**Background**

We are a contract maker supplying a large household-appliance brand, which reopens our price every year. It wants a small robot that sweeps, vacuums and damp-mops a flat in one pass, maps the rooms as it goes and returns to its dock. Owners run it daily on hard floors and short rugs, often while they are out. We are an injection moulder with a hand assembly line.

**Goals**

- Pass under furniture 90 mm off the floor, and turn round in a gap of 370 mm.
- Clean for 1.7 hours on one charge, at 14.4 V and no more than 36 W.
- Suction of 2,400 Pa.
- Carry 0.35 kg of water and at least 180 ml of dust; mop a strip at least 230 mm wide.
- Travel at 0.2 m/s or more.
- Sweep right up to skirting boards, touch furniture gently, and stop at stairs.
- The top must not scratch when it rubs under a sofa.
- The owner empties, fills and cleans it without tools.

**Constraints**

- 60,000 a year. Works cost 75 US dollars without the dock, with a cut expected every year.
- No more than 3.5 kg with the tank empty.
- The dock exists. It gives 19 V and 0.8 A through two sprung contacts 80 mm apart, which meet the underside 52 mm behind the robot's foremost point and 10 to 11 mm above the floor.
- The battery must comply with IEC 62133-2.
- Our moulds take four slides at most, and we can't cut gears.
- Line workers drive screws straight down only; the work may be turned over.
- Indoor use, 5 to 40 °C, with dust, hair and spilt water.

The designer's answer:

**What the floor asks of it**

1. *Load cases.* Full, the robot weighs about 3.35 kg, or 33 N. I allow 2.5 N of drag for the mop and 2.5 N for rolling on a rug: 2.5 N per wheel, or 0.085 N m at a 34 mm tyre radius. The other cases are a jammed wheel, a jammed roller, a full tank behind the axle and a stair edge at full speed.

**A round body 77 mm high**

2. *Round, with the axle on its diameter.* It then turns on the spot inside its own circle, 328 mm over the bumper strip. A square front reaches corners better, but can't turn where it has just fitted. Side brushes reach the edges instead: hubs 93 mm off centre and bristles that reach 80 mm from them sweep 346 mm.

3. *Mapping by gyroscope and wheel encoders.* A laser turret maps better, but its 20 mm or so would make the robot 97 mm high, and it strains the cost.

4. *The stack.* The battery stands from z 14 to 52, the main board lies above it at 59, and the deck ends at 74. A 3 mm toughened glass disc resists scratches where painted plastic wouldn't. It costs 513 g, and lies on foam tape so that the ABS can grow under it.

5. *Balance.* The water, 0.35 kg about 125 mm behind the axle, gives 44 kg mm. Steel weights of 338 g at 106 mm and 80 g at 62 mm ahead give 41 back. Moving the axle rearward would save steel but lose the turn on the spot. The caster's load with a full tank is still to be worked out.

**Wheels that follow the floor**

6. *Swinging gear arms.* Fixed wheels lose grip when the caster or mop rides up. Each 50.2 mm arm drops 24 degrees, or 20 mm. Its spring pulls 13.2 N (3.5 N of initial tension plus 21.2 mm at 0.46 N/mm) on a 25 mm horn, so 6.6 N at the tyre. The weight holds the arms on their upper stops on flat floor.

7. *Drive.* A brushed 3 W motor at 4,500 rpm gives 6.4 mN m. Stages of 12/50, 12/50 and 12/36 make 52 to 1; at 70% efficiency that is 0.23 N m against 0.085. We run it at 75 rpm, 0.27 m/s. In a jam, 0.5 N m puts 35 N on the last pair, module 0.8 and 4 mm wide. With a form factor of 0.3 that is 36 MPa, and the stage before it, module 0.5 and 2.5 mm wide, sees the same. Moist nylon yields near 45 MPa, less when warm, so jams at 40 °C must show how low to set the driver's current limit. A 688 ball bearing carries the axle beside the wheel.

**Getting dirt to the bin**

8. *Side brushes.* A 1 W motor through three 12/44 stages, 49 to 1 at 70%, gives 0.044 N m against an estimated 0.03 needed. A bronze bush carries the shaft, with a felt washer against hair.

9. *Roller on a floating head.* A roller fixed to the chassis leaves the floor with it. This head hangs on two trunnions, so the roller sinks 1.2 mm and rises 1.8. A 7 W motor gives 7 mN m; 5.6 to 1, at 70% as in the other trains of three meshes, makes 0.027 N m. That is all the roller needs by estimate, with no reserve, so rugs are to be tested, with a stronger motor if it slows. Gears need no belt tensioner and reuse a wheel gear.

10. *Blower on edge in the right flank.* It is 51 mm across, and at x 90 the flank is only 34 mm wide, so it can't lie flat. At 25,000 rpm brushes would soon wear out, so it alone is brushless. Air goes from the roller through a rubber flap into the dust chamber, up through a flat filter, then to the blower.

**Water kept apart from electricity**

11. *One container for dust and water.* It slides out of the rear bay, so one pull serves both jobs. Its pump sits in a dry pocket, and six 0.5 mm jets wet the cloth. Gravity feed would be cheaper, but drips while the robot is parked.

12. *Mop.* The 260 mm cloth clings to a plate that hangs on three magnetic pegs. Each peg stands on an ABS tongue 32 long, 12 wide and 1.6 thick, about 0.8 N/mm, so the full 2 mm of float presses with about 5 N.

**Feeling walls and stairs**

13. *Bumper.* It floats 4 mm back and 3 mm to either side, and V-shaped guides centre it again. A lever at each side frees a microswitch after 1.4 mm back or 0.8 mm aside. On an upright surface the rubber strip touches first.

14. *Cliff sensors.* The front pair looks down 36 mm ahead of the trailing caster wheel. Stopping from 0.27 m/s in that distance takes 1.0 m/s², before reaction time. Two more sit ahead and outboard of the drive wheels, and a switch reports a hanging wheel.

**Supply and wiring**

15. A bought pack of four cells, with its own protection board, holds 14.4 V × 3.5 Ah = 50.4 Wh. Cells of 2.6 Ah in the same size cost less, but their 37.4 Wh would allow a mean of only 22 W over 1.7 hours. Two nickel-plated brass pads meet the dock. The body's leads plug into the main board's edges. Rear leads pass high over the roller head or the wheel housings, and the wheel leads have slack for the arm's swing.

**How the pieces are made**

- *Shells, cases and container:* moulded ABS (the roller's gearcase is acetal), mostly 2 mm walls with 0.6 degrees of draft. The chassis takes all four slides: two flanks and two skirt panels. Edges where mould halves shut on each other lean, mostly by 4 degrees.
- *Gears:* moulded acetal and nylon, paired unlike except for the two equal gears that mesh in each side drive, with all teeth in one mould half where the shape allows. One pinion serves four motors, and one second gear serves both wheels and the roller.
- *Windows and lenses:* polycarbonate that passes infrared.
- *Tyres and roller blades:* TPE moulded onto their hubs and core.
- *Gaskets, flap, lip and cloth:* die-cut, so they are flat outlines.
- *Metal:* stamped pads and leaf spring, coiled springs, a headed caster stem, and weights sawn from flat bar with two holes each.
- *Bought:* motors, blower, pump, battery, bearings, switches, speaker and glass.

**Order of assembly**

1. Build wheel modules, side drives, roller head, caster, bumper and container on the bench.
2. Fit pads, lenses, switch, speaker and caster to the chassis.
3. Turn it over for wheel modules and side drives; screw on their covers, then hook on the springs from above.
4. Fit lower bars and cliff sensors; lower in the roller head, fit the roller and guard from below, then the blower.
5. Fit bump switches, levers, bumper, weights and main board.
6. Fit battery, hatch and container; plug in the top's leads and close the body with eight screws from below.
7. Click on brushes and mop.

For service, the container, mop, brushes and latched roller guard come off by hand. The battery needs two screws.

**Check against the brief**

- *Height 90 mm:* met, 77 over the glass.
- *Gap 370 mm:* met, 328 turning; the soft brush bristles reach further and bend.
- *Mass 3.5 kg:* about 3.0 estimated; to be weighed.
- *1.7 hours:* missed at the 36 W of normal work, where the charge lasts 1.4 hours (50.4 Wh / 36 W); to be tested below it. It needs a mean of 29.6 W (50.4 Wh / 1.7 h), so the controller holds the 20 W blower to a mean of 10 W: 50.4 Wh / (36 − 20 + 10) W gives 1.9 hours.
- *14.4 V, 36 W:* just reached in normal work at 2.5 A, so to be tested, also with a full pack: at 16.8 V, 2.5 A is 42 W, so the controller must throttle the drives. Missed briefly in a roller jam: 3.6 A is 52 W until the controller acts. It cuts the blower at once, which leaves 52 − 20 = 32 W, and then stops the roller.
- *2,400 Pa:* the blower's rating at its full 20 W; to be tested at the roller with all seals fitted. Missed while the controller holds the blower lower for the 1.7 hours: a fan's pressure goes with its power to the 2/3, so a steady 10 W gives about 1,500 Pa (2,400 Pa × 0.63). For both, the pack must hold 61.2 Wh (36 W × 1.7 h), in larger cells and bay, unless the buyer takes less suction.
- *Water 0.35 kg:* about 349 ml estimated, of which some 22 ml stays below the suction pipe. Slightly missed in use. The buyer is to say whether the 22 ml count; if not, the suction filter must stand in a sump in the tank's floor, as deep as the 3.4 mm of water that stays now and clear of the mop's tongues, and what still stays must be measured.
- *Dust 180 ml:* met. 46 × 148 × 33.5 mm below the filter, less the step over the latch, leaves about 200 ml.
- *Mop 230 mm:* met, 260.
- *Speed 0.2 m/s:* met, 0.27.
- *Edges, gentle touch, stairs:* to be tested. Stopping from 0.27 m/s in the 2.6 mm left after the bump switch acts takes 14 m/s², beyond the tyres' grip, so the obstacle sensors must slow the robot first.
- *Scratch-proof top:* met by the glass. The polycarbonate button lies 0.2 mm below it; with a cap 0.6 mm taller it would stand 0.4 mm above the glass and rub first.
- *Emptying, filling and cleaning without tools:* met by the hand-released parts.
- *Dock:* met; pads 80 apart, 52 behind the front, at 10.6 mm. Mapping and finding the dock are to be tested.
- *IEC 62133-2:* to be shown by the pack's certificate.
- *5 to 40 °C, dust, hair, spilt water, daily use:* not shown. The gap round the button leads water to the boards and needs a seal; the rest needs endurance tests, at 620 hours a year (1.7 h × 365).
- *Four slides, no gear cutting, vertical screws:* met.
- *Cost:* not costed; parts, moulding and assembly must be summed, and the yearly cuts planned. The gyroscope, brushed drives, shared gears and moulded parts serve it.

Weak spots that stay open:

- No sensor looks down behind, so the controller lets the robot reverse only over floor it has just crossed. It measures this by the wheel encoders, afresh after each lift; only off the dock's contacts does the robot back out blind, by its own length, so the manual tells the owner to keep the dock a metre from any stairs. The buyer must agree to that, or a rear cliff sensor be added.
- On a sill the caster's nose leaves its wheel, 9 mm in radius, 4.8 mm to climb, which takes a push of 1.9 times the caster's load. Sills need trials, and a larger caster wheel if it sticks.
- The speaker's plug also fits the side brushes' sockets, so the line must check it until it has a plug of another pitch.

Open points, not yet in the model that follows:

- Holding up its release: the buyer's answers on water, suction, the 52 W in a jam and the dock near stairs, the button's seal, and the sump, larger pack or rear cliff sensor if those answers call for them.

design.py (build123d, millimetres) builds the pieces and their assembly, and ends with product, the parts list, where each made piece names the folder of its shop programs. Part 1 of 4:

FILE: design.py
"""It drives toward -x; its left side is -y. Of two copies, the first is the left one."""

import math
from functools import cache

from build123d import *


SIDES = (-1, 1)
WALL, THIN, DRAFT, GAP = 2, 1.6, 0.6, 0.3  # shells, small cases, degrees, seam round a cover
CORNER_R, SHUT_OFF = WALL / 2, 4  # radius of inside corners; degrees by which an edge leans where the mould's halves shut on each other
THIN_R, RIB_ROOT = THIN / 2, WALL / 4  # radii in small cases, and at the roots of ribs and bosses

# Body
BODY_R, FLOOR, SEAM, RIM_TOP = 160, 10, 69.5, 76
FLAT_R, FLANK_FOOT, FLANK_X = 141, 19.5, 10.5  # the underside's bevel, and where the flanks begin
FRONT_R, FRONT_TOP = 151, 21.5  # low wall behind the bumper
RAMP_X, RAMP_ANGLE = -92, 8
DECK_R, DECK_Z, DECK_TOP, GLASS_R, GLASS_T = 149, 72, 74, 148, 3
TAPE_BED, TAPE_BED_R = 0.5, (133, 145)  # for the ring of foam tape that holds the glass and lets the deck grow under it
WELLS, WELL_D, WELL_TOP = [(-117.5, 64.5), (-77.5, 117.5), (15, 145), (97, 116)], 8.2, 60
GRILLE_AT, GRILLE_Z, GRILLE_PITCH, GRILLE_D, GRILLE_HOLES = 66.8, 45, 5.1, 2.9, (11, 6)
SPEAKER_AT, SPEAKER_Z, SPEAKER_D, SPEAKER_FACE = -73, 54, 28, 156
SWITCH_AT, SWITCH_Z, SWITCH_CUT = -57, 32, (13.5, 8.5)
BUTTON_X, BUTTON_L, BUTTON_W, BUTTON_SPAN = -88, 32, 13, 18
BUTTON_POSTS, BUTTON_LEAD, BUTTON_BOARD_Z = [(BUTTON_X, s * 18) for s in SIDES], (-101, 12), 66.3
KEYS, KEY_H, KEY_PLAY, KEY_TRAVEL, KEY_TILT = [(BUTTON_X + s * BUTTON_SPAN / 2, 0) for s in SIDES], 5, 0.25, 0.25, 2.8
BAY_X, BAY_Y, BAY_FLARE, LEDGE_Y, LEDGE_END, BAR_X = 47, 94, [(107, 94), (118, 150)], 88, 104, (61.7, 65.5)
PANEL_X, PANEL_STEP, PANEL_R = (-69, -53), 14.4, (FRONT_R + 0.4, FRONT_R - 2)  # on each side of the skirt: above and below its step
PANEL_HOLE, PANEL_SLOT, PANEL_DEPTH = (4.2, (-59.5, 17.4)), (8, 1.5, 12.8), 0.8  # both are blind
NOSE_STRIP, GAP_STEP = 25, 64.5  # raised strip ahead of the caster; step in the wall behind the bumper's ends

# Screws: thread-forming, diameter and length, and the holes for them
FINE, SMALL, MEDIUM, MEDIUM_LONG, LARGE, LONG = (2, 10), (2.2, 6.5), (2.6, 8), (2.6, 10), (2.9, 9.5), (2.9, 19)
PILOT, CLEAR, BOSS = {2: 1.6, 2.2: 1.8, 2.6: 2.1, 2.9: 2.4}, {2.2: 2.5, 2.6: 2.9, 2.9: 3.2}, {2: 4, 2.2: 4.6, 2.6: 5.4, 2.9: 6}
WASHER_D, WASHER_T, WIDE_WASHER, PIN_D, PIN_PRESS, PIN_RUN = 6, 0.5, (3.2, 9, 0.8), 2, 1.97, 2.2
SEAT_D = 7.4  # the posts round the covers' sunk screws
MAGNET_D, MAGNET_H, MAGNET_SEAT = 6, 3, 6.15

# Bumper
BUMPER_END, BUMPER_FOOT, BUMPER_LIP_R = 2, 24.5, 153.3
BUMPER_TRAVEL, BUMPER_SWAY, GUIDE_SLOPE = 4, 3, 45  # it floats back and to either side; a V in each guide centres it again
BAND_R, BAND_END = 161.7, -9.5
WINDOW_Z, WINDOW_END, MULLION_X, MULLION_W, WINDOW_CORNER = (38, 63), -10.5, -41.5, 1.8, 2.5
PANE_SEAT, PANE_PLAY = 0.03, 0.2  # glue line on the sill and the ribs, and at the other edges
PANE_RIBS, RIB_R = (120, 147, 158, 175.5), 155.6  # with the screw bosses and a rib at the mullion they back the panes, between the sensors
STRIP_R, STRIP_Z, STRIP_H, STRIP_END = 164, 31.5, 8, -21
GROOVE_R = BAND_R - 1  # the strip's bed
BAR_R, BAR_Z, BAR_SCREW_R, BAR_SCREWS = 154.5, 22, 158.5, (94.2, 133, 169)
SHELF_R, SHELF_BEARINGS = 157.5, (109, 174)  # the chassis's shelf, on which the lower bars slide
GUIDES, FRONT_TAB_ROOT, SIDE_TAB_Y = [(-132, 50.5), (-6, 146)], (-143, 57, 5), 141.5  # posts for the lower bars' slotted tabs
LEAF_X, LEAF_Z, LEAF_W, LEAF_T, LEAF_R, LEAF_FLAT, LEAF_ANGLE, LEAF_ARM = -148, 29.5, 8, 0.2, 1, 4, 24.5, 19.5
LEAF_SCREW, LEAF_FOOT, LEAF_KNEE_R = (-144, 0), 7.5, 1.6  # the foot ends ahead of the caster's housing; its bend lies along the strip's grain
# Each collision lever's tail holds its switch pressed home. Its tip stands 0.5 off the bumper's corner, so it feels a hit from ahead or from the side:
# the switch lets go after 1.4 of the 4 mm of travel, or 0.8 of the 3 mm of sway.
LEVER_PIVOT, LEVER_ELBOW, LEVER_TIP, LEVER_PAD, LEVER_Z, LEVER_T, LEVER_SWING = (-130, 67), (-128, 81), (155, 138), (-135.25, 35), 31, 3, 6  # the tip by radius and bearing
LEVER_SEAT, LEVER_SPRING = (-125.5, 79), (4.5, 0.5, 7.5)  # outside, wire, fitted length

# Subminiature microswitch with lever: case, holes above its foot and their pitch, plunger's place, pitch of its tags
MICRO, MICRO_FOOT, MICRO_PITCH, MICRO_PLUNGER, MICRO_TAGS = (12.8, 6.5, 5.8), 1.5, 6.5, -1.5, 5.08
# its blade: hinge, size, and slope when free and at its stop. It switches at 5 degrees.
BLADE_HINGE, BLADE, LONG_BLADE, BLADE_FREE, BLADE_STOP = (-5.4, 5.3), (10.8, 0.3, 3.2), 25, 12.5, 2
BUMP_SWITCH, DROP_SWITCH = (-126.95, 30.5, LEVER_Z + LEVER_T / 2), (-37.4, 104.9, 63.5)

# Gears: module, teeth, profile shift
PINION, FIRST, THIRD_PINION, AXLE_TEETH = (0.5, 12, 0.3), (0.5, 50, -0.3), (0.8, 12, 0.3), (0.8, 36, -0.3)
BRUSH_TEETH, IDLER_TEETH, SOCKET_TEETH = (0.5, 44, -0.3), (0.8, 27, -0.3), (0.8, 16, 0.3)
BACKLASH, GEAR_W, PINION_W, COARSE_W, SECOND_H = 0.07, 2.5, 3.6, 4, 7.6
PIN_L, HEAD_PIN_L, PIN_FLOOR = 14, 12, 0.6  # the gears' pins stand in blind holes of case and cover
PIN_SEAT, PIN_SLOT = PIN_D + 0.05, 0.5  # a cover has a hole for one pin, and a slot along their line for the one that stands deeper in the case


def centres(a, b):
    return a[0] * (a[1] + b[1]) / 2


# Wheel modules. The arm's own z runs outward from its inner face.
TYRE_D, TYRE_W, RIM_D, TREADS = 68, 16, 57, 22
AXLE_Z, ARM_Y, ARM_DROP = TYRE_D / 2, 116, 24
ARM_PINS = (centres(PINION, FIRST), 2 * centres(PINION, FIRST))
ARM_L = ARM_PINS[1] + centres(THIRD_PINION, AXLE_TEETH)
ARM_H, ARM_END_R, ARM_NOSE, SLEEVE_D, SLEEVE_L = 13.6, 17, (-1.2, 8.7, 6.3), 28, 26
ARM_SCREWS = [(x, s * y) for x, y in ((4.6, 12.3), (38.8, 13.9)) for s in SIDES]
ARM_LEVELS = {"pinion": 2.2, "first": 2.4, "second": 5.6, "axle": 8.9, "bearing": -1.5}
ARM_CORNER = 0.6  # radius of its inside corners, as much as the motor's screws and the chassis's vault leave
ARM_RIBS = (23, 31, 37.5, 44)  # across the arm's underside
RING_D, RING_H, RING_BEARS, NOSE_SUNK = 7, 3, 1.4, 0.8  # the cover's ring is the arm's outer journal, on a rib of the chassis; the sunk front screws pass that rib
HORN_R, HORN_T, SPRING_END = 25, 2.6, 15  # the spring's hooks bear over the arm's pivot and at this x
DROP_PEG, DROP_PEG_L = (-8, 28.5, 2), 10.6  # on the horn; it works the drop switch after 18.7 of the wheel's 20.4 mm
SPRING_Y, SPRING_Z, FENDER_Z = ARM_Y + ARM_H - HORN_T / 2, AXLE_Z + HORN_R, AXLE_Z + ARM_END_R
SHAFT_D, SHAFT_FLATS, SHAFT_END = 8, 6.4, -12
WELL_FRONT = -39.6  # the wheel cover's rear edge stops the arm
WHEEL_COVER = [(-69.3, 75), (-47, 75), (-27, 79.5), (-27, 97.3), (WELL_FRONT, 97.3), (WELL_FRONT, 134.8), (-58, 134.8), (-69.3, 129)]
WHEEL_SCREWS, WHEEL_CEILING = [(-66, 86), (-31, 84), (-66, 122)], 17

# Side drives
BRUSH_AT, DISH_R, DISH_TOP_R, DISH_Z = (-93, 93), 36, 14, 17
SIDE_COVER = [(-129, 66), (-122, 57.5), (-86, 57.5), (-71.7, 76), (-71.7, 108), (-90, 115.4), (-112, 93)]
SIDE_SCREWS, SIDE_WEBS, SIDE_CEILING = [(-120, 73.5), (-88.5, 62), (-78, 107)], [(-88.5, 65.8), (-79.7, 103.6)], 21
SIDE_TRAIN, SIDE_LID_Z, SIDE_LID_SCREWS = (230, -13.6, 78), 31.2, [(-98.5, 68.2), (-91, 107.7)]  # bearings from axis to axis
SIDE_LEVELS = {"bush": 16.95, "shaft": 20, "second": 19.8, "first": 23, "pinion": 26.2}
SIDE_PIN_Z, BUSH, BUSH_PLAY = 18.2, (6, 8, 3), 0.15  # the nylon journal has room to swell in the bush
LID_COLLAR = 0.4  # under the lid, round the shaft's journal, whose end with the gate's vestige stays 0.6 below the motor
BRUSH_HUB_D, BRUSH_ARM_R, BRUSH_SLOPE, BRUSH_Z, BRUSH_SQUARE, BRUSH_POSE = 25, 39, 20, 13.5, 4.5, (-8.5, 160)
SQUARE_Z, SQUARE_CORNER, COLLAR_D = (12.4, 16.9), 0.65, 9  # the square that drives the brush, and the brush's collar round it
TUFT_HOLE = (2.1, 7)
BRISTLE_R = 80

# Roller head. The gearcase's own x runs from the roller to the motor.
ROLLER_X, ROLLER_Z, ROLLER_R, CORE_R, ROLLER_HALF, CHEVRON, ROWS = 18.5, 18, 18, 11, 72, 6, 3
TUNNEL_R, TUNNEL_Y, TUNNEL_FOOT, HEAD_Y, HEAD_ANGLE = 18.7, 73.9, 8.6, 75.6, 47
# The head hangs on two trunnions at its duct and rests on the floor by its own weight; the roller can sink 1.2 and rise 1.8, the guard's nose 3.4.
HEAD_PIVOT, HEAD_FLOAT, TRUNNION_D, CRADLE_Y, CRADLE_T = (43, 35), (-2.8, 4), 4, 91.1, 2.8
DRIVE_HEX, DRIVE_Y, DRIVE_JOURNAL = 7.6, 79.1, 11.2  # the socket across flats, the middle of the spigot's crown, the socket's outside
TUFT_PITCH, TUFT_D, TUFT_FLOOR = 6.25, 3, 3.5  # the roller's tufts, and how near to its axis their holes are drilled
HEAD_IDLER = centres(SOCKET_TEETH, IDLER_TEETH)
HEAD_SECOND = HEAD_IDLER + centres(IDLER_TEETH, THIRD_PINION)
HEAD_MOTOR, HEAD_H = HEAD_SECOND + centres(PINION, FIRST), 10.4
HEAD_EARS, HEAD_COVER_SCREWS = [(17, s * 18) for s in SIDES], [(24.3, -14.1), (24.3, 14.1), (58.2, 0)]
HEAD_LEVELS = {"pinion": 2.1, "second": 2.4, "idler": 5.7}
HEAD_LUGS, HEAD_LUG_Z, LUG_SHOULDER = [(-11.5, -55), (-11.5, 15)], 20, 7.4  # they slide on posts, between a shoulder and a washer
CRADLE_SCREWS, CRADLE_TOP = [(HEAD_PIVOT[0] - 4.1, s * CRADLE_Y) for s in SIDES], HEAD_PIVOT[1] + TRUNNION_D / 2 + 0.2
MOUTH_Y, MOUTH_Z, DUCT_END, MOUTH_FOAM = 38, (27, 43), 44.6, 5
GUARD_X, GUARD_Y, GUARD_Z, GUARD_OPENING, GUARD_BARS = (-5.3, 60.2), 88, 6.7, (2.3, 34.7, 73.7), 25
GUARD_SEAM, GUARD_ROOM, LIP_Z = (45, 75), 2.2, 0.1  # the step round its rear plate, its room ahead in the chassis, its lip's edge
LOOP_Z, KEEPER_X, KEEPER_Y, KEEPER_Z = 16.5, 52, (47.6, 53.6), 12  # the housing's loops for the guard's tongues, and keepers for its latch
LATCH_Y, LATCH_W, LATCH_X, LATCH_TRAVEL, LATCH_TOP = 35.5, 20, (46.5, 58.6), 2.5, 16
LATCH_POSTS, LATCH_SPRING = [(51, s * 14) for s in SIDES], (41, 53, 11.2)

# Caster, charging pads, battery, counterweights
CASTER_X, CASTER_WELL_D, CASTER_ROOF, CASTER_BOSS_TOP = -115.5, 46, 28.5, 37.5
CASTER_D, CASTER_TRAIL, CASTER_WHEEL_R, CASTER_WHEEL_W, STEM_D, STEM_Z = 44, 8.5, 9, 22, 4, 21
CASTER_BORE, STEM_ANCHOR = 2.45, (23.5, 24.7)  # grips the knurled 2.5 mm axle; groove that keys the stem into the body
NOSE_R, NOSE_Z = 29.4, 4.6  # the rounded skid that lifts the caster onto a sill
PAD_AT, PAD_SIZE, PAD_T, PAD_Z, PAD_TAB = (-112, 40), 20, 0.4, 11, (4, 3)
HATCH = [(-78.2, 13.5), (-78.2, -61), (-69, -72.6), (-24.4, -72.6), (-24.4, 13.5)]
HATCH_SCREWS, HATCH_CEILING, HATCH_TONGUES = [(-74, -7.5), (-74, -56)], 14, (-8, -52)
BATTERY, BATTERY_AT, BATTERY_ROOF = (38, 70, 38), (-49, -33.5, 14), 52.3
PACK_SOCKET, PACK_PLUG, PACK_PLUG_AT = (9.5, 6, 10), (8, 5, 7), (-54, 6.05, 38)
WEIGHT, WEIGHT_AT, WEIGHT_HOLES = (35, 103, 12), (-106, 0, 41), 46  # 338 g
TRIM_WEIGHT, TRIM_AT, TRIM_HOLES = (25, 42, 10), (-62, 42, 22), 12  # 80 g

# Boards and sensors
PCB_T, MAIN_BOARD, MAIN_Z = 1.6, (-94, -28, -85, 85), 59
MAIN_POSTS, MAIN_RESTS = [(-34, -62), (-66, 5), (-49, -80.5), (-49, 80.5)], [(-85, -45), (-85, 45), (-33, 40)]
FRONT_SOCKETS, SIDE_SOCKETS = {"cliff": 39, "bump": 48.3, "eye": 58.5, "brush": 68.8}, {"side cliff": -86, "wheel": -73.5, "drop": -36}
SOCKETS = {  # on the main board, one for each lead: the middle of the mouth, and the bearing that it faces
    **{f"{side} {name}": (MAIN_BOARD[0], s * y, 180) for side, s in zip(("left", "right"), SIDES) for name, y in FRONT_SOCKETS.items()},
    **{f"{side} {name}": (x, s * MAIN_BOARD[3], s * 90) for side, s in zip(("left", "right"), SIDES) for name, x in SIDE_SOCKETS.items()},
    "front eye": (MAIN_BOARD[0], -27, 180), "dock": (MAIN_BOARD[0], 0, 180), "button": (MAIN_BOARD[0], 27.5, 180),
    "wall eye": (-60, MAIN_BOARD[2], -90), "blower": (-60, MAIN_BOARD[3], 90), "roller": (MAIN_BOARD[1], 18, 0), "battery": (MAIN_BOARD[1], -12, 0),
    "switch": (MAIN_BOARD[1], -24, 0), "speaker": (MAIN_BOARD[1], -34, 0), "container": (MAIN_BOARD[1], -47, 0),
}
SENSOR_BOARD, SENSOR_HOLES, SENSOR_LEAD, CLIFF_Z, OBSTACLE_Z, BUTTON_BOARD = (9, 31), 12.5, 2.9, 26, 58, (32, 44)
CLIFF_AT, CLIFF_R, SIDE_CLIFF, NOTCH_AT = 169, 145.7, (-31, 141), 133
CLIFF_EYES, CLIFF_LEAD, LENS_Z, HOOD, HOOD_FIN = 3.2, (2.3, 4.6), (FRONT_TOP - 2.2, FRONT_TOP + 1.2), (8, 19), (5.1, 1.4)
OBSTACLES, OBSTACLE_R = (180, 140, -140, -100), 142.5

# Blower
BLOWER_X, BLOWER_Z, BLOWER_Y, BLOWER_D, BLOWER_W, INLET_D = 65, 41, 96.5, 51, 22, 24
BLOWER_EARS, BLOWER_SEAT = [(BLOWER_X + s * 19, 123.5) for s in SIDES], 34

# Container and mop
BIN_X, BIN_FOOT, BIN_STEP, BIN_TOP, LID_TOP = 48, FLOOR + WALL, 20, 58, 69.2
BIN_Y, BIN_WING_X, BIN_WING_ANGLE, BIN_TRAVEL = 93.4, 108, 11, 260
TANK_X, DUST_Y, RECESS_X, RECESS_Y, GRIP_Z = 96, (-66, 82), 140, 16, 39  # partitions; the recess for the fingers and its web
FILTER, FILTER_Z, FILTER_FLOOR, FILTER_SEAL, PLEATS = (145, 43, 13.5), 47.5, 1.2, (2.3, 5), 84  # it lies flat over the whole dust chamber
FILTER_LAYERS = {"mesh": 0.3, "foam": 2, "hepa": 10}
FLAP, LEAD_IN = (2 * MOUTH_Y + 4, 4, 18, 0.5), (5, 3)  # width, glued and free height, thickness; the ramp on the container's foot
HINGE_X, HINGE_Y, HINGE_W, LID_OPEN, FILL_AT, FILL_D, LID_MAGNETS = 44, 62, 5, 199, (120, 62), 18, [(140, s * 36) for s in SIDES]
GASKET_T, GASKET_ROOM = 2, 1.5  # foam under the lid, and the gap that it is squeezed into
CATCH_X, CATCH_ROOT, CATCH_POSTS, CATCH_Z, CATCH_TILT, CATCH_W, CATCH_T = 140, 111, [(105, s * 7) for s in SIDES], 62, 6, 24, 1.8
CUP_X, CUP_Z, OVERTRAVEL = RECESS_X + 2.2, (56, 60), 0.6  # the latch's finger cup: front, floor and lip; how far the container goes on past its click
PUMP_AT, PUMP, PICKUP_AT, PICKUP, NOZZLE_AT = (86.5, -80), (15, 20, 30), (107, -75), (8, 10), (75.5, -76)
PIPE_D, PIPE_FOOT, PIPE_GRIP = 11.4, 17.4, 0.1  # the dip pipe is pressed over the water filter, and leaves only its foot open
FILL_VENT, DRAIN_AT, DRAIN_D = 2, (74.5, -86.5), 3  # slits in the fill collar let the tank's air out; a drain empties the pump's pocket after washing
DRIPS, DRIP_D = [(NOZZLE_AT[0], y) for y in range(-80, 81, 32)], 0.5  # the pump runs in bursts, and these jets share each one evenly
DRIP_W, DRIP_Z, DRIP_TOP = 6.4, 8.5, BIN_FOOT + 0.5  # the drip bar is let into the container's floor
CONTACT_X, CONTACT_W, CONTACT_Z, REED_AT = 62, 16, 46, (80, 38)
CLOTH_T, CLOTH_X, CLOTH_Y, CLOTH_NOTCH, CLOTH_ARC = 3.4, 56, 130, (69, 80), (12.5, 145.5)
MOP_Z, PEG_D, PEG_TOP = 3, 9, 16  # the plate squeezes the cloth onto the floor
MOP_FLOAT, TONGUE, TONGUE_WAYS = 2, (32, 12), (-90, 0, 90)  # each peg stands on a springy tongue of 0.8 N/mm, so the plate rises 2 mm under 5 N
MOP_PEGS, TAPES, TAPE = [(118, -36), (87, 0), (118, 36)], [(92, -92), (137, 0), (92, 92)], (20, 36, 0.7)

FLIP = Rot(180, 0, 0)


# ---------------------------------------------------------------- outlines


def polar(r, degrees, about=(0, 0)):
    return about[0] + r * math.cos(math.radians(degrees)), about[1] + r * math.sin(math.radians(degrees))


def pair(points):
    """The points on the left, then on the right."""
    return [(x, s * y) for s in SIDES for x, y in points]


def outline(points, r=0):
    with BuildSketch() as sketch:
        add(Face(Wire.make_polygon(points)))
        if r:
            fillet(sketch.vertices(), r)
    return sketch.sketch


def box(x0, x1, y0, y1, r=0):
    return outline([(x0, y0), (x1, y0), (x1, y1), (x0, y1)], r)


def boxes(places, length, width, r=0):
    with BuildSketch() as sketch:
        with Locations(*places):
            add(box(-length / 2, length / 2, -width / 2, width / 2, r))
    return sketch.sketch


def discs(places, d):
    with BuildSketch() as sketch:
        with Locations(*places):
            Circle(d / 2)
    return sketch.sketch


def disc(d, at=(0, 0)):
    return discs([at], d)


def hexagon(flats):
    with BuildSketch() as sketch:
        RegularPolygon(flats / 2, 6, major_radius=False)
    return sketch.sketch


def slots(places, span, d):
    with BuildSketch() as sketch:
        with Locations(*places):
            SlotCenterToCenter(span, d)
    return sketch.sketch


def wrapped(circles, more=0):
    """The outline of a band round circles (x, y, r), given anticlockwise."""
    ways = [math.degrees(math.atan2(b[1] - a[1], b[0] - a[0]) - math.acos((a[2] - b[2]) / math.dist(a[:2], b[:2]))) for a, b in zip(circles, circles[1:] + circles[:1])]
    with BuildSketch() as sketch:
        with BuildLine():
            for k, (x, y, r) in enumerate(circles):
                after, start = circles[(k + 1) % len(circles)], ways[k - 1]
                ThreePointArc(*[polar(r + more, start + f * ((ways[k] - start) % 360), (x, y)) for f in (0, 0.5, 1)])
                Line(polar(r + more, ways[k], (x, y)), polar(after[2] + more, ways[k], after))
        make_face()
    return sketch.sketch


def combined(first, second, mode):
    with BuildSketch() as sketch:
        add(first)
        add(second, mode=mode)
    return sketch.sketch


def within(first, second):
    return combined(first, second, Mode.INTERSECT)


def without(first, second):
    return combined(first, second, Mode.SUBTRACT)


def both(shape):
    """An outline on the right, with its twin on the left."""
    return combined(shape, shape.mirror(Plane.XZ), Mode.ADD)


def grown(shape, by):
    with BuildSketch() as sketch:
        add(shape)
        offset(amount=by, kind=Kind.INTERSECTION)
    return sketch.sketch


@cache
def teeth(module, count, shift):
    """An involute gear of 20 degrees, with a tooth on +x."""
    pitch, pressure = module * count / 2, math.radians(20)
    base, root, tip = pitch * math.cos(pressure), pitch - module * (1.25 - shift), pitch + module * (1 + shift - 0.1 * (shift > 0))
    thick = module * (math.pi / 2 + 2 * shift * math.tan(pressure)) - BACKLASH
    half = lambda r: math.degrees(thick / 2 / pitch + math.tan(pressure) - pressure - math.tan(a := math.acos(min(base / r, 1))) + a)
    low = max(base, root)
    radii = [root] * (root < base) + [low, (low + tip) / 2, tip]
    edges = []
    for k in range(count):
        up, down = ([polar(r, 360 * k / count + s * half(r)) for r in radii] for s in SIDES)
        edges += [Edge.make_line(up[0], up[1]), Edge.make_line(down[1], down[0])] if root < base else []
        edges += [Edge.make_three_point_arc(*up[-3:]), Edge.make_line(up[-1], down[-1]), Edge.make_three_point_arc(*down[:-4:-1])]
        edges.append(Edge.make_line(down[0], polar(root, 360 * (k + 1) / count - half(root))))
    with BuildSketch() as sketch:
        add(Face(Wire(edges)))
    return sketch.sketch


# ---------------------------------------------------------------- features


def prism(sketch, start, end, draft=DRAFT):
    """An extrusion that has the sketch's size at z = start and narrows toward z = end."""
    with BuildPart() as part:
        extrude(sketch, abs(end - start), dir=(0, 0, 1), taper=draft)
    return Pos(0, 0, start) * (part.part if end > start else part.part.mirror(Plane.XY))


def pad(sketch, start, end, draft=DRAFT):
    add(prism(sketch, start, end, draft))


def pocket(sketch, mouth, end, draft=DRAFT):
    add(prism(sketch, mouth, end, draft), mode=Mode.SUBTRACT)


def holes(places, d, start, end):
    pocket(discs(places, d), start, end, 0)


def boss_bodies(places, screw, foot, top):
    return prism(discs(places, BOSS[screw[0]] + 2 * abs(top - foot) * math.tan(math.radians(DRAFT))), foot, top)


def bores(places, d, start, end):
    return prism(discs(places, d), start, end, 0)


def pilots(places, screw, mouth, end):
    return prism(discs(places, PILOT[screw[0]]), mouth, end)


def bosses(places, screw, foot, top, floor=None):
    """Screw bosses, cored from the top down to floor."""
    add(boss_bodies(places, screw, foot, top))
    add(pilots(places, screw, top, foot if floor is None else floor), mode=Mode.SUBTRACT)


def turned(profile):
    """A body of revolution about z, from points (r, z)."""
    with BuildPart() as part:
        revolve(Plane.XZ * outline(profile), Axis.Z)
    return part.part


def across(sketch, y0, y1):
    """An extrusion along y of a sketch in x and z."""
    with BuildPart() as part:
        extrude(Plane.XZ.offset(-y0) * sketch, y1 - y0, dir=(0, 1, 0))
    return part.part


def vault(x0, x1, y0, y1, foot, top, r):
    """A drafted block, rounded over its two top edges along y."""
    with BuildPart() as part:
        pad(box(x0, x1, y0, y1), foot, top)
        fillet(part.faces().sort_by(Axis.Z)[-1].edges().filter_by(Axis.Y), r)
    return part.part


def common(first, second):
    with BuildPart() as part:
        add(first)
        add(second, mode=Mode.INTERSECT)
    return part.part


def sharp_edges(part, outside=False):
    """The edges along which two faces meet in a sharp inside corner, or in an outside one."""
    sides, way = {}, 1 if outside else -1
    for face in part.faces():
        for edge in face.edges():
            sides.setdefault(edge, []).append((face.normal_at(edge @ 0.5), edge % 0.5))
    return ShapeList(edge for edge, ((normal, along), *others) in sides.items() if others and way * normal.cross(others[0][0]).dot(along) > 0.2)


def level_edges(edges, *heights):
    """Those edges that lie in a level plane at one of the heights."""
    return ShapeList(edge for edge in edges if any(all(abs((edge @ k).Z - z) < 0.01 for k in (0, 0.3, 1)) for z in heights))


def rounded_core(room, mouth, r=CORNER_R):
    """A room that is open at z = mouth, with its other corners rounded."""
    with BuildPart() as core:
        add(room)
        corners = sharp_edges(core.part, outside=True)
        fillet(corners - level_edges(corners, mouth), r)
    return core.part


def add_rooted(part, bodies, chosen=lambda edge: True, r=THIN_R):
    """Adds bodies to a part, and rounds the chosen ones of the inside corners that they make."""
    add(bodies)
    solids = [solid for body in bodies for solid in body.solids()]
    fillet([edge for edge in sharp_edges(part.part) if chosen(edge) and any(solid.is_inside(edge @ 0.5, 0.001) for solid in solids)], r)


def twins(solid):
    return [solid, solid.mirror(Plane.XZ)]


def mirrored(solid):
    with BuildPart() as part:
        add(solid.mirror(Plane.XZ))
    return part.part


def facing(degrees, r, z):
    """A plane on the body's side: z outward, x up."""
    return Plane((*polar(r, degrees), z), x_dir=(0, 0, 1), z_dir=(*polar(1, degrees), 0))


# ---------------------------------------------------------------- chassis


def dishes(lift=0):
    """The hollows of the underside for the side brushes."""
    return [Pos(*at, lift) * turned([(0, FLOOR), (DISH_R, FLOOR), (DISH_TOP_R, DISH_Z), (0, DISH_Z)]) for at in pair([BRUSH_AT])]


@cache
def belly(lift=0, dished=True):
    """All that lies inside the body's underside and flanks, raised by lift."""
    with BuildPart() as part:
        add(turned([(0, FLOOR), (FLAT_R, FLOOR), (BODY_R - 0.6, FLANK_FOOT), (BODY_R, SEAM), (BODY_R, 80), (0, 80)]))
        nose = polar(80, 180 - RAMP_ANGLE, (RAMP_X, FLOOR))
        add(across(outline([(RAMP_X, FLOOR), nose, (nose[0], FLOOR)]), -170, 170), mode=Mode.SUBTRACT)
        if dished:
            add(dishes(), mode=Mode.SUBTRACT)
    return Pos(0, 0, lift) * part.part


def cover_plate(shape):
    """A piece of the underside."""
    with BuildPart() as part:
        pad(shape, 0, 30, 0)
        add(belly(), mode=Mode.INTERSECT)
        add(belly(WALL), mode=Mode.SUBTRACT)
    return part.part


def seat_posts(places, ceiling):
    """The posts of a cover's screws; their chamfer clears the rounded corner of the chassis."""
    r = SEAT_D / 2 - (ceiling - FLOOR) * math.tan(math.radians(DRAFT))
    with BuildPart() as posts:
        with Locations(*places):
            add(turned([(0, FLOOR), (SEAT_D / 2, FLOOR), (r, ceiling - THIN_R), (r - THIN_R, ceiling), (0, ceiling)]))
        add(belly(0.5), mode=Mode.INTERSECT)
    return posts.part


def seat_holes(places, ceiling):
    """Sunk seats for a cover's screws."""
    pocket(discs(places, 4.9), FLOOR - 1, ceiling - THIN)
    holes(places, CLEAR[SMALL[0]], FLOOR, ceiling)


def side_axes():
    """Brush shaft, second gear, first gear and motor of the right side drive."""
    axes = [BRUSH_AT]
    for way in SIDE_TRAIN:
        axes.append(polar(centres(PINION, BRUSH_TEETH), way, axes[-1]))
    return axes


def side_case(more=0):
    shaft, second, first, motor = side_axes()
    return wrapped([(*shaft, 13.3), (*second, 13.3), (*SIDE_LID_SCREWS[0], 3), (*first, 13.3), (*motor, 12.5), (*SIDE_LID_SCREWS[1], 3)], more)


def half_round(degrees, r):
    return within(disc(2 * r, polar(FRONT_R - 1.5, degrees)), disc(2 * (FRONT_R - 2.6)))


def cliff_places():
    """Left and right cliff boards at the front, then beside the wheels."""
    return [Rot(0, 0, s * CLIFF_AT) * Pos(CLIFF_R, 0) for s in SIDES] + [Pos(SIDE_CLIFF[0], s * SIDE_CLIFF[1]) * Rot(0, 0, s * 90) for s in SIDES]


def sensor_posts(places):
    return [tuple((place * Pos(0, s * SENSOR_HOLES)).position)[:2] for place in places for s in SIDES]


def switch_screws(switch):
    return pair([(switch[0], switch[1] + s * MICRO_PITCH / 2) for s in SIDES])


def side_window():
    return boxes([SIDE_CLIFF], 19, 5.5, 1.5)


def flank_pins(degrees, z, places, d, depth, length):
    """Pins along y through the flank; places are measured round the flank and up from the pattern's middle."""
    pins = []
    for aside, high in places:
        x, y = polar(BODY_R - 0.25, degrees + math.degrees(aside / BODY_R))
        pins.append(across(disc(d, (x, z + high)), *sorted((y - math.copysign(depth, y), y + math.copysign(length, y)))))
    return pins


def grille_pins(length=4):
    """The exhaust grille; its first and last columns are blind."""
    columns, rows = GRILLE_HOLES
    places = lambda chosen: [((c - (columns - 1) / 2) * GRILLE_PITCH, (r - (rows - 1) / 2) * GRILLE_PITCH) for c in chosen for r in range(rows)]
    return [pin for chosen, depth in ((range(1, columns - 1), 4), ((0,), 0.5), ((columns - 1,), 0.7)) for pin in flank_pins(GRILLE_AT, GRILLE_Z, places(chosen), GRILLE_D, depth, length)]


def speaker_pins(length=4):
    places = [(2.7 * b, 3.1 * (a + b / 2)) for a in range(-3, 4) for b in range(-3, 4) if abs(a + b) < 4]
    return flank_pins(SPEAKER_AT, SPEAKER_Z, places, 1.5, 3, length)


def panel_pins(s, length=4):
    """The hole and the slot in the skirt's panel on one side."""
    (d, (x, z)), (width, high, slot_z) = PANEL_HOLE, PANEL_SLOT
    pins = [across(shape, *sorted((s * (FRONT_R - 20), s * (FRONT_R + length)))) for shape in (disc(d, (x, z)), boxes([(x, slot_z)], width, high, 0.5))]
    return [pin - prism(disc(2 * (r - PANEL_DEPTH)), 0, FRONT_TOP, 0) for pin, r in zip(pins, PANEL_R)]


def switch_core(length=6):
    """The switch's cut-out runs along y, so it is wider than the switch on the side that the bezel just covers."""
    (high, width), (x, y) = SWITCH_CUT, polar(BODY_R - 0.4, SWITCH_AT)
    slant = math.sin(math.radians(-SWITCH_AT))
    return across(box(x - (width / 2 + 1) * slant, x + width / 2 * slant, SWITCH_Z - high / 2, SWITCH_Z + high / 2), y - length, y + 6.5)


def bay(front, more=0):
    side = [(x - more * (k > 0), y + more) for k, (x, y) in enumerate([(front, BAY_Y), *BAY_FLARE])]
    return outline([*[(x, -y) for x, y in side], (180, -side[-1][1]), (180, side[-1][1]), *side[::-1]])


def wheel_rooms(more=0):
    """Tyre vault, motor vault, room for the motor's tail and room for the arm, on the right, grown by more."""
    pivot, sleeve_end, foot = -ARM_L, ARM_Y - SLEEVE_L - 0.2, FLOOR - 1
    front, rear, inner, outer = -62 - more, 18.7 + more, ARM_Y - 0.6 - more, 134.8 + more
    return [
        vault(WELL_FRONT - more, 36.3 + more, 97.5 - more, ARM_Y + 0.9 + more, foot, TYRE_D + 1.5 + more, 30 + more),
        vault(pivot - 14.4 - more, pivot + 14.4 + more, sleeve_end - 0.2 - more, ARM_Y + THIN + 0.8 + more, foot, AXLE_Z + SLEEVE_D / 2 + 0.1 + more, 13.9 + more),
        prism(box(pivot - 13 - more, pivot + 13 + more, 76.5 - more, sleeve_end + 1), foot, AXLE_Z + 13 + more),
        prism(outline([(front, inner), (rear, inner), (rear, outer), (front + 6, outer), (front, outer - 2.2)]), foot, FENDER_Z + more),
    ]


def pivot_rib():
    """On the outer wall of the right arm's room, behind the cover's ring, from which it takes the spring's pull."""
    top = FENDER_Z + 1
    lean = (top - AXLE_Z) * math.tan(math.radians(DRAFT))
    x, y = RING_D / 2 + 0.1 - ARM_L - lean, ARM_Y + ARM_H + THIN + RING_H - RING_BEARS - lean
    return prism(box(x, x + WALL, y, y + 2.5), top, AXLE_Z - RING_D)


def battery_bay(more=0):
    (x, y, _), (length, width, _) = BATTERY_AT, BATTERY
    return box(x - length / 2 - 0.8 - more, x + length / 2 + 0.8 + more, y - width / 2 - 0.8 - more, y + width / 2 + 8 + more)


def rooms(wall=0):
    """The rooms that open downward, behind the covers and for wheels, battery, caster and shell screws, with a wall round them."""
    low, more = FLOOR - 1, 0.9 * wall
    behind = lambda cover, ceiling: prism(grown(cover, GAP + more), low, ceiling + more)
    return {
        "side covers": [behind(both(outline(SIDE_COVER, 4)), SIDE_CEILING)],
        "wheel covers": [behind(both(outline(WHEEL_COVER)), WHEEL_CEILING)],
        "battery": [behind(outline(HATCH, 4), HATCH_CEILING), prism(battery_bay(more), low, BATTERY_ROOF + more)],
        "wheels": [side for room in wheel_rooms(0.8 * wall) for side in twins(room)],
        "caster": [prism(disc(CASTER_WELL_D + 0.3 + 1.85 * wall, (CASTER_X, 0)), low, CASTER_ROOF + wall)],
        "wells": [prism(discs(pair(WELLS), WELL_D + 2 * more), low, WELL_TOP - WALL + wall)],
    }


def lens_outlines():
    return both(combined(half_round(CLIFF_AT, 6.5), side_window(), Mode.ADD))


def tongue_slots():
    return prism(boxes([(HATCH[-1][0] + 1, y) for y in HATCH_TONGUES], 8, 12), HATCH_CEILING + 3, FLOOR + WALL)


def eye_window():
    """The mould's way up to the wheel spring's rear eye, on the right."""
    return prism(box(SPRING_END - 3, SPRING_END + 3.3, SPRING_Y - 2.8, SPRING_Y + 2.8), FENDER_Z - 1, SPRING_Z - 1.2, SHUT_OFF)


def rim_notches():
    """The half-round openings at the rim of the side brushes' dishes."""
    return prism(both(half_round(NOTCH_AT, 5)), DISH_Z - 2, SIDE_CEILING + 2, SHUT_OFF)


def head_height(z, x, degrees):
    """Where a level face of the roller head lies over x, with the head tilted."""
    tilt = math.radians(degrees)
    return HEAD_PIVOT[1] + (z - HEAD_PIVOT[1]) / math.cos(tilt) + (HEAD_PIVOT[0] - x) * math.tan(tilt)


LUG_STOPS = (head_height(HEAD_LUG_Z, HEAD_LUGS[0][0] - LUG_SHOULDER / 2, HEAD_FLOAT[0]), head_height(HEAD_LUG_Z + WALL, HEAD_LUGS[0][0] - WIDE_WASHER[1] / 2, HEAD_FLOAT[1]))


def bumper_shelf():
    """On the right; it is notched round the heads of the bar's screws."""
    start, end = SHELF_BEARINGS
    ring = within(without(disc(2 * SHELF_R), disc(2 * FRONT_R - 2)), outline([(0, 0), polar(200, start), polar(200, end)]))
    return without(ring, discs(bar_screws()[1:], 2 * BUMPER_TRAVEL + 5.2))

def make_chassis():
    inside, low, lenses, housings = FLOOR + WALL, FLOOR - 1, lens_outlines(), rooms(WALL)
    pads, wells, guides, caster = pair([PAD_AT]), pair(WELLS), pair(GUIDES), (CASTER_X, 0)
    plug_room = BATTERY_AT[1] + BATTERY[1] / 2 + 4.4
    speaker_holder = without(box(SPEAKER_FACE - 4.8, BODY_R, -SPEAKER_D / 2 - 2.2, SPEAKER_D / 2 + 2.2), box(0, BODY_R + 1, 2 - SPEAKER_D / 2, SPEAKER_D / 2 - 2))
    spring_end = LEVER_SEAT[0] + LEVER_SPRING[2]
    trough = Pos(spring_end, LEVER_SEAT[1]) * without(box(-4.5, 1.6, -3.7, 3.7), box(-5, -0.25, -2.15, 2.15))  # holds the lever's spring
    shoulders = (BAR_Z - 0.1, LEVER_Z - 0.1, LUG_STOPS[0])  # under the lower bars, the levers and the roller head's lugs
    cross_ribs = prism(both(box(WEIGHT_AT[0] - 0.9, WEIGHT_AT[0] + 0.9, CASTER_WELL_D / 2 - 0.7, WEIGHT_HOLES)), FLOOR + 2.5, CASTER_ROOF + 1.5)
    posts = [  # places, screw, foot, top, floor of the cored hole
        (guides, SMALL, BAR_Z - 1, BUMPER_FOOT + 0.2, 17.8),
        (pair([LEVER_PIVOT]), SMALL, LEVER_Z - 1, LEVER_Z + LEVER_T + 0.2, 20),
        (switch_screws(BUMP_SWITCH), FINE, low, BUMP_SWITCH[2] - MICRO[2] / 2, 18),
        (switch_screws(DROP_SWITCH), FINE, AXLE_Z + 10, DROP_SWITCH[2] - MICRO[2] / 2, 55),
        (sensor_posts(cliff_places()), SMALL, low, CLIFF_Z, 20),
        ([LEAF_SCREW], SMALL, low, LEAF_Z - LEAF_KNEE_R - LEAF_T, 20),
        ([(TRIM_AT[0], TRIM_AT[1] + s * TRIM_HOLES) for s in SIDES], LONG, low, TRIM_AT[2], inside),
        (HEAD_LUGS, SMALL, LUG_STOPS[0] - 1, LUG_STOPS[1], inside + 2),
        (BLOWER_EARS, MEDIUM, low, BLOWER_SEAT, 17),
        (MAIN_POSTS[:2], SMALL, BATTERY_ROOF, MAIN_Z, BATTERY_ROOF + 1.2),
        (MAIN_POSTS[2:], SMALL, AXLE_Z + 13, MAIN_Z, AXLE_Z + 15),
        (pair(SIDE_SCREWS), SMALL, SIDE_CEILING, SIDE_CEILING + 7, SIDE_CEILING),
        (pair(WHEEL_SCREWS), SMALL, WHEEL_CEILING, WHEEL_CEILING + 7, WHEEL_CEILING),
        (HATCH_SCREWS, SMALL, HATCH_CEILING, HATCH_CEILING + 7, HATCH_CEILING),
    ]
    with BuildPart() as chassis:
        # the tub: a low wall behind the bumper, tall flanks behind the wheels
        pad(disc(2 * FRONT_R), FRONT_TOP, low)
        pad(box(FLANK_X, 170, -170, 170), low, SEAM)
        flanks = common(prism(disc(2 * (BODY_R - WALL)), SEAM + 1, low), prism(box(FLANK_X + WALL, 170, -170, 170), SEAM + 1, low))
        add(common(prism(disc(2 * FRONT_R - 3), SEAM + 1, low), belly(WALL, dished=False)), mode=Mode.SUBTRACT)
        add(rounded_core(common(flanks, belly(WALL)), SEAM + 1), mode=Mode.SUBTRACT)

        # housings over the battery, the dishes, the covers, the wheels and the caster; walls of the container's bay
        add_rooted(chassis, [rounded_core(housing, low, CORNER_R + THIN) for housing in housings["battery"]])
        add([common(dish, prism(disc(2 * FRONT_R - 1), low, SEAM, 0)) for dish in dishes(WALL)])
        add_rooted(chassis, housings["side covers"], lambda edge: edge.center().X < SIDE_COVER[2][0] and abs(edge.center().Y) < BRUSH_AT[1] - 5)
        pad(outline([(-83.5, -58), (-79.5, -58), (-69.5, -72), (-72, -73.5)]), low, HATCH_CEILING + 1.8)  # joins two housings
        add_rooted(chassis, housings["wheels"], lambda edge: edge.center().Z > WHEEL_CEILING + WALL or edge.center().X > WHEEL_COVER[2][0])
        add_rooted(chassis, housings["wheel covers"], lambda edge: edge.length > 15 and edge.center().X > WHEEL_COVER[0][0] and WHEEL_COVER[2][1] < abs(edge.center().Y) < ARM_Y, RIB_ROOT)
        add_rooted(chassis, [prism(box(36.8, 39.2, ARM_Y, 158), low, SEAM)])  # keeps the exhaust in the right flank
        add_rooted(chassis, [prism(within(bay(BAY_X, 2.3), box(BAY_X, 120, -130, 130)), low, SEAM)], lambda edge: BAY_X + WALL < edge.center().X < LEDGE_END and edge.length > 15)
        add_rooted(chassis, [rounded_core(*housings["caster"], low, CORNER_R + THIN), cross_ribs], lambda edge: edge.length > CASTER_WELL_D)
        add_rooted(chassis, [
            prism(both(box(math.hypot(*WELLS[3]), BODY_R, -5, 5).rotate(Axis.Z, math.degrees(math.atan2(*WELLS[3][::-1])))), low, WELL_TOP - 0.5),  # ties the rear wells to the flanks
            prism(both(box(SPRING_END + 1.5, SPRING_END + 15, SPRING_Y - 1.6, SPRING_Y + 1.6)), low, SPRING_Z + 1.2),  # buttresses for the wheel springs
            prism(speaker_holder.rotate(Axis.Z, SPEAKER_AT), low, SPEAKER_Z + 6),
        ], lambda edge: edge.length > 30)
        add_rooted(chassis, [
            *housings["wells"],
            prism(disc(STEM_D + 4.6, caster), CASTER_ROOF, CASTER_BOSS_TOP),
            prism(boxes([(CASTER_X + 12, s * 9) for s in SIDES], 14, 1.4), CASTER_ROOF, WEIGHT_AT[2]),  # rests for the counterweight
            prism(within(grown(lenses, 2.3), disc(2 * FRONT_R - 1)), low, FRONT_TOP),
            prism(discs(guides, 7.4), low, shoulders[0]),
            prism(discs(pair([LEVER_PIVOT]), 6.2), low, shoulders[1]),
            prism(discs(HEAD_LUGS, LUG_SHOULDER + 0.15), low, shoulders[2]),
            prism(boxes(pair([BUMP_SWITCH[:2]]), 1.8, MICRO_PITCH), low, LEVER_Z - 3),
            prism(both(box(SPRING_END - 2.2, SPRING_END + 2.7, SPRING_Y - 2, SPRING_Y + 2, 0.8)), SPRING_Z - 1.2, SPRING_Z + 1.2, 0),  # eyes for the wheel springs
            prism(both(box(BUMPER_END + 1, FLANK_X + 1.9, FRONT_R - 3.1, FRONT_R - 0.2)), low, GAP_STEP),  # closes the gap behind the bumper's ends
            prism(both(box(BUMPER_END + 1.7, FLANK_X + 2, FRONT_R - 2.5, FRONT_R - 1.3)), GAP_STEP, SEAM),
            prism(boxes(MAIN_RESTS, 2.4, 12), low, MAIN_Z),
            prism(both(trough), low, LEVER_Z + LEVER_T + 1),
            prism(boxes(pair([(spring_end - 0.5, LEVER_SEAT[1])]), 2.8, 6), low, LEVER_Z + (LEVER_T - LEVER_SPRING[0]) / 2 - 0.1),
            *[boss_bodies(*post[:4]) for post in posts],
        ], lambda edge: edge.is_closed and not level_edges([edge], *shoulders), RIB_ROOT)
        add(belly(), mode=Mode.INTERSECT)

        # the shelf under the bumper, the panels in the skirt, the strip ahead of the caster
        add_rooted(chassis, [prism(both(bumper_shelf()), BAR_Z - 0.2, BAR_Z - 0.2 - WALL, 0)], lambda edge: edge.length > 15 and edge.center().Z < BAR_Z - WALL)
        for r, thick, top, foot in zip(PANEL_R, (2.4, 3), (BAR_Z - 1, PANEL_STEP + 0.5), (PANEL_STEP, FLOOR + 0.7)):
            pad(within(both(box(*PANEL_X, FRONT_R - 25, FRONT_R)), without(disc(2 * r), disc(2 * (r - thick)))), top, foot)
        add(common(prism(within(box(-FRONT_R, CASTER_X - 12, -NOSE_STRIP, NOSE_STRIP), disc(2 * FRONT_R - 1)), FRONT_TOP, low), belly(-0.5)) - belly(0.5))

        # islands for the charging pads, with the counterweight's posts on them and ribs that brace these
        add(prism(boxes(pads, 28, 28, 6), 17.3, PAD_Z, 3) - belly(1))
        pocket(boxes(pads, 22, 24, 4), 20, PAD_Z + WALL)
        braces = prism(both(box(WEIGHT_AT[0], MAIN_RESTS[0][0], WEIGHT_HOLES - 0.9, WEIGHT_HOLES + 0.9)), FLOOR + 1.5, WEIGHT_AT[2] - 3)
        add_rooted(chassis, [braces, cross_ribs], lambda edge: edge.length > 14.5, RIB_ROOT)
        bosses(pair([(WEIGHT_AT[0], WEIGHT_HOLES)]), LONG, PAD_Z + WALL, WEIGHT_AT[2], 16)

        # the rooms under the housings; openings for the roller and the container
        add([rounded_core(room, low, THIN_R) for group in rooms().values() for room in group], mode=Mode.SUBTRACT)
        add([
            prism(box(GUARD_X[0] - GUARD_ROOM, BAR_X[0], -GUARD_Y, GUARD_Y, 1.5), low, inside, 0),
            prism(bay(BAY_X - 1), SEAM + 1, inside),
            prism(without(bay(BAR_X[1], -0.5), both(box(BAR_X[1] - 1, LEDGE_END, LEDGE_Y, 100))), inside, low, 0),
            across(outline([(LEDGE_END - 3, inside), (LEDGE_END + 0.2, inside - 1.6), (LEDGE_END + 0.2, inside)]), 0.6 - BAY_Y, BAY_Y - 0.6),  # lead-in on the ledges
        ], mode=Mode.SUBTRACT)
        pad(box(BAR_X[1] - THIN, BAR_X[1], -BAY_Y, BAY_Y), inside, 18)
        # cradles for the roller head; the container stops against their backs, at the height of its gaskets
        cradle_back = BIN_X - OVERTRAVEL + (BIN_TOP - inside + 1) * math.tan(math.radians(DRAFT))
        pad(both(box(CRADLE_SCREWS[0][0], cradle_back, CRADLE_Y - CRADLE_T / 2, CRADLE_Y + CRADLE_T / 2)), inside - 1, CRADLE_TOP)
        bosses(CRADLE_SCREWS, SMALL, inside - 1, CRADLE_TOP, CRADLE_TOP - 9)
        add(across(slots([(-HEAD_PIVOT[1] - 5.1, HEAD_PIVOT[0])], 10, TRUNNION_D + 0.25).rotate(Axis.Z, -90), -BAY_Y + 0.1, BAY_Y - 0.1), mode=Mode.SUBTRACT)
        plug_ribs = prism(boxes([(BATTERY_AT[0] + s * 13, plug_room) for s in SIDES], 2, 8.4), BATTERY_ROOF + 0.5, HATCH_CEILING + 2)  # these keep the battery off its plug
        add_rooted(chassis, [plug_ribs], lambda edge: edge.length > 30, RIB_ROOT)
        add_rooted(chassis, twins(pivot_rib()), lambda edge: edge.length > 15, RIB_ROOT)

        # holes, slots and notches
        inlet = INLET_D / 2 + 4.5
        add([
            *[pilots(places, screw, top, floor) for places, screw, _, top, floor in posts],
            bores(wells, CLEAR[LARGE[0]], WELL_TOP - WALL, WELL_TOP),
            prism(disc(STEM_D + 0.33, caster), CASTER_BOSS_TOP, CASTER_ROOF),
            prism(boxes(pair([(-ARM_L - 7.5, 83.7)]), 6, 13, 1.5), AXLE_Z + 18, AXLE_Z + 9),  # the wheel leads' plugs pass here
            prism(slots([(PACK_PLUG_AT[0] + 2.5, PACK_PLUG_AT[1] - 0.5)], 7, 6.5), BATTERY_ROOF - 1, BATTERY_ROOF + 2, 0),  # battery lead
            prism(both(side_case(0.4)), SIDE_CEILING - THIN_R, SIDE_CEILING + 8, 0),
            prism(grown(lenses, 0.17), low, FRONT_TOP),
            rim_notches(),
            prism(boxes([(x, y + s * (PAD_SIZE / 2 + 0.35)) for x, y in pads for s in SIDES], PAD_TAB[0] + 0.4, 1.1), PAD_Z, PAD_Z + WALL, 0),
            tongue_slots(),
            prism(both(box(-ARM_L - 11, -ARM_L + 12, ARM_Y + ARM_H - DROP_PEG_L - 0.5, ARM_Y + ARM_H + 0.8)), FENDER_Z - 1, FENDER_Z + 2, 0),  # for the arm's horn and peg
            *twins(eye_window()),
            bores(pair([(SPRING_END + 0.9, SPRING_Y)]), 1.8, SPRING_Z - 2, SPRING_Z + 2),
            prism(box(SPEAKER_FACE - 2.95, SPEAKER_FACE + 0.12, -SPEAKER_D / 2 - 0.3, SPEAKER_D / 2 + 0.3).rotate(Axis.Z, SPEAKER_AT), SPEAKER_Z + 7, SPEAKER_Z - 7.2),
            prism(box(BAY_X - 1, BLOWER_X + inlet, BAY_Y - 2, BAY_Y + 4), SEAM + 1, BLOWER_Z - inlet),  # for the blower's gasket; it runs out through the wall's front end
            prism(boxes([(CONTACT_X, -BAY_Y - 1)], CONTACT_W + 0.4, 6), SEAM + 1, CONTACT_Z),
            *grille_pins(), *speaker_pins(), switch_core(), *panel_pins(-1), *panel_pins(1),
        ], mode=Mode.SUBTRACT)
    return chassis.part


def make_battery_hatch():
    shape, rear = outline(HATCH, 4), HATCH[-1][0]
    with BuildPart() as hatch:
        add(cover_plate(shape))
        add(seat_posts(HATCH_SCREWS, HATCH_CEILING))
        seat_holes(HATCH_SCREWS, HATCH_CEILING)
        pad(boxes([(BATTERY_AT[0], BATTERY_AT[1] + y) for y in (-25, 0, 25)], BATTERY[0], 1.2), FLOOR + 1, BATTERY_AT[2])
        for y in HATCH_TONGUES:
            add(across(outline([(rear - 2.6, FLOOR + 1), (rear, FLOOR + 1), (rear, 12.1), (rear + 3, 12.1), (rear + 3, 13.1), (rear + 1.5, 13.8), (rear - 2.6, 13.8)]), y - 5, y + 5))
    return hatch.part


def make_charging_pad(folded=True):
    """Its own z = 0 is the face that meets the dock. Its tabs go through the floor and are folded over inside."""
    half, (width, fold) = PAD_SIZE / 2, PAD_TAB
    straight = WALL + 0.75 * math.pi * PAD_T + fold - PAD_T  # the tabs' height before they are folded
    inside = WALL if folded else 2 * straight
    with BuildPart() as plate:
        with BuildSketch(Plane.YZ):
            add(box(-half - PAD_T, half + PAD_T, 0, inside + 2 * PAD_T, 2 * PAD_T))
            add(box(-half, half, PAD_T, inside + PAD_T, PAD_T), mode=Mode.SUBTRACT)
            add(box(fold - half, half - fold, WALL, 20) if folded else box(-20, 20, straight, 20), mode=Mode.SUBTRACT)
        extrude(amount=width / 2, both=True)
        pad(box(-half, half, PAD_T - half, half - PAD_T, 2), 0, PAD_T, 0)
    return plate.part


def make_lens(shape, flange, slit):
    """Two windows on one flange; the hood's fin goes down between them."""
    with BuildPart() as lens:
        pad(shape, FRONT_TOP, LENS_Z[0], 0)
        pad(flange, FRONT_TOP, LENS_Z[1], 0)
        pocket(within(slit, grown(shape, 0.05)), LENS_Z[0], LENS_Z[1], 0)
    return lens.part


def make_front_lens():
    return make_lens(half_round(0, 6.5), grown(half_round(0, 6.5), 1.2), boxes([(CLIFF_R, 0)], 20, HOOD_FIN[1] + 0.15))


def make_side_lens():
    return make_lens(side_window(), boxes([SIDE_CLIFF], 20, HOOD[0], 1.5), boxes([SIDE_CLIFF], HOOD_FIN[1] + 0.15, 20))


def make_cliff_hood():
    """Emitter and receiver each have a black chamber, and a fin parts them right through the lens, so light gets across only by the floor."""
    (width, length), (fin, wall), foot = HOOD, HOOD_FIN, LENS_Z[1]
    with BuildPart() as hood:
        pad(boxes([(0, 0)], width, length, 1), foot, CLIFF_Z)
        pocket(both(box(1.05 - width / 2, width / 2 - 1.05, wall / 2, length / 2 - 1.05)), CLIFF_Z, foot + 1, 0)
        pocket(boxes(pair([(0, CLIFF_EYES - 0.2)]), 3, 3.8), foot, foot + 1, 0)
        pad(boxes([(0, 0)], fin, wall), foot, LENS_Z[0] - 0.8)
    return hood.part


def make_weight(size=WEIGHT, span=WEIGHT_HOLES):
    with BuildPart() as weight:
        Box(*size, align=(Align.CENTER, Align.CENTER, Align.MIN))
        with Locations(*[(0, s * span, size[2]) for s in SIDES]):
            Hole(CLEAR[LONG[0]] / 2)
    return weight.part


def make_trim_weight():
    return make_weight(TRIM_WEIGHT, TRIM_HOLES)


# ---------------------------------------------------------------- top


def button_outline(more=0):
    return slots([(BUTTON_X, 0)], BUTTON_L - BUTTON_W, BUTTON_W + 2 * more)


def obstacle_places():
    return [Rot(0, 0, a) * Pos(OBSTACLE_R, 0) for a in OBSTACLES]


def make_upper_shell():
    rear = lambda r, x: within(disc(2 * r), box(x, 170, -170, 170))
    with BuildPart() as shell:
        pad(rear(BODY_R, FLANK_X + 0.6), SEAM, RIM_TOP)
        fillet(shell.faces().sort_by(Axis.Z)[-1].edges().filter_by(GeomType.CIRCLE), 0.8)
        pocket(disc(2 * DECK_R - 0.8), RIM_TOP, DECK_TOP, 0)  # the glass lies in here
        add(turned([(0, RIM_TOP - 0.8), (DECK_R - 0.4, RIM_TOP - 0.8), (DECK_R + 0.4, RIM_TOP), (0, RIM_TOP)]), mode=Mode.SUBTRACT)
        pad(disc(2 * DECK_R), SEAM, DECK_TOP)
        pocket(disc(2 * (DECK_R - THIN)), SEAM, DECK_Z)
        pocket(rear(BODY_R - WALL, FLANK_X + 2.4), SEAM, DECK_Z)
        add(rounded_core(prism(without(rear(BODY_R - WALL - 0.1, FLANK_X + 2.5), disc(2 * (DECK_R + 1.4))), DECK_Z, RIM_TOP - WALL), DECK_Z), mode=Mode.SUBTRACT)
        # ribs, clear of the wheel vaults; those at the back also keep the container down
        pad(boxes([(96, y) for y in (-75, -50, -25, 25, 50, 75)], 84, 1.2), DECK_TOP, SEAM)
        pad(boxes([(x, 0) for x in (-58, -30, 24)], 1.2, 180), DECK_Z, SEAM + 1)
        pad(without(boxes([(-38, y) for y in (-45, 45)], 184, 1.2), box(-29, 3, 0, 90)), DECK_Z, SEAM + 1)  # broken where the roller motor rises
        pad(box(CATCH_X, CATCH_X + THIN, -CATCH_W / 2, CATCH_W / 2), DECK_TOP, SEAM)  # the container's latch hooks behind it
        pocket(box(BODY_R - 4, 170, -RECESS_Y, RECESS_Y), SEAM, RIM_TOP - WALL, SHUT_OFF)  # room for a finger on the latch
        bosses(pair(WELLS), LARGE, DECK_TOP, WELL_TOP, DECK_Z)
        bosses(sensor_posts(obstacle_places()), SMALL, DECK_Z, OBSTACLE_Z + PCB_T)
        bosses(BUTTON_POSTS, SMALL, DECK_Z, BUTTON_BOARD_Z + PCB_T, DECK_TOP - 0.65)
        pocket(button_outline(0.4), DECK_Z, DECK_TOP, 0)
        pocket(without(disc(2 * TAPE_BED_R[1]), disc(2 * TAPE_BED_R[0])), DECK_TOP, DECK_TOP - TAPE_BED, 0)
    return shell.part


def make_top_glass():
    with BuildPart() as glass:
        pad(disc(2 * GLASS_R), DECK_TOP, DECK_TOP + GLASS_T, 0)
        chamfer(glass.edges().group_by(Axis.Z)[-1], 0.6)
        pocket(button_outline(0.6), DECK_Z, RIM_TOP + 2, 0)
    return glass.part


def make_button():
    """One cap for both keys; it tips on two thin arms."""
    foot, top = BUTTON_BOARD_Z + PCB_T, DECK_TOP + GLASS_T - 0.2  # just below the glass, which takes the rubbing
    with BuildPart() as button:
        pad(button_outline(), foot + 2.6, top)
        fillet(button.edges().group_by(Axis.Z)[-1], 0.6)
        pad(button_outline(0.1), foot + 2.6, foot + 3.7, 0)
        for s in SIDES:
            add(across(box(BUTTON_X - 0.6, BUTTON_X + 0.6, foot + 2.6, foot + 3.7), *sorted((s * 5, s * 15))))
        pad(discs(BUTTON_POSTS, 7.4), foot, DECK_Z - 0.05, 0)  # these rings lie between board and deck
        holes(BUTTON_POSTS, BOSS[SMALL[0]] + 0.25, foot, DECK_Z)
        add(rounded_core(prism(button_outline(-1.4), foot + 2.6, top - 1.5), foot + 2.6, THIN_R), mode=Mode.SUBTRACT)
        add_rooted(button, [prism(discs(KEYS, 2.4), top - 1, foot + KEY_H + KEY_PLAY)], r=RIB_ROOT)  # these press the switches
        pad(boxes([(BUTTON_X + s * (BUTTON_L / 2 - 0.75), 0) for s in SIDES], 1.1, 2.4), foot + 2.6, foot + 1.1, 0)  # and these meet the board under a hard press
    return button.part
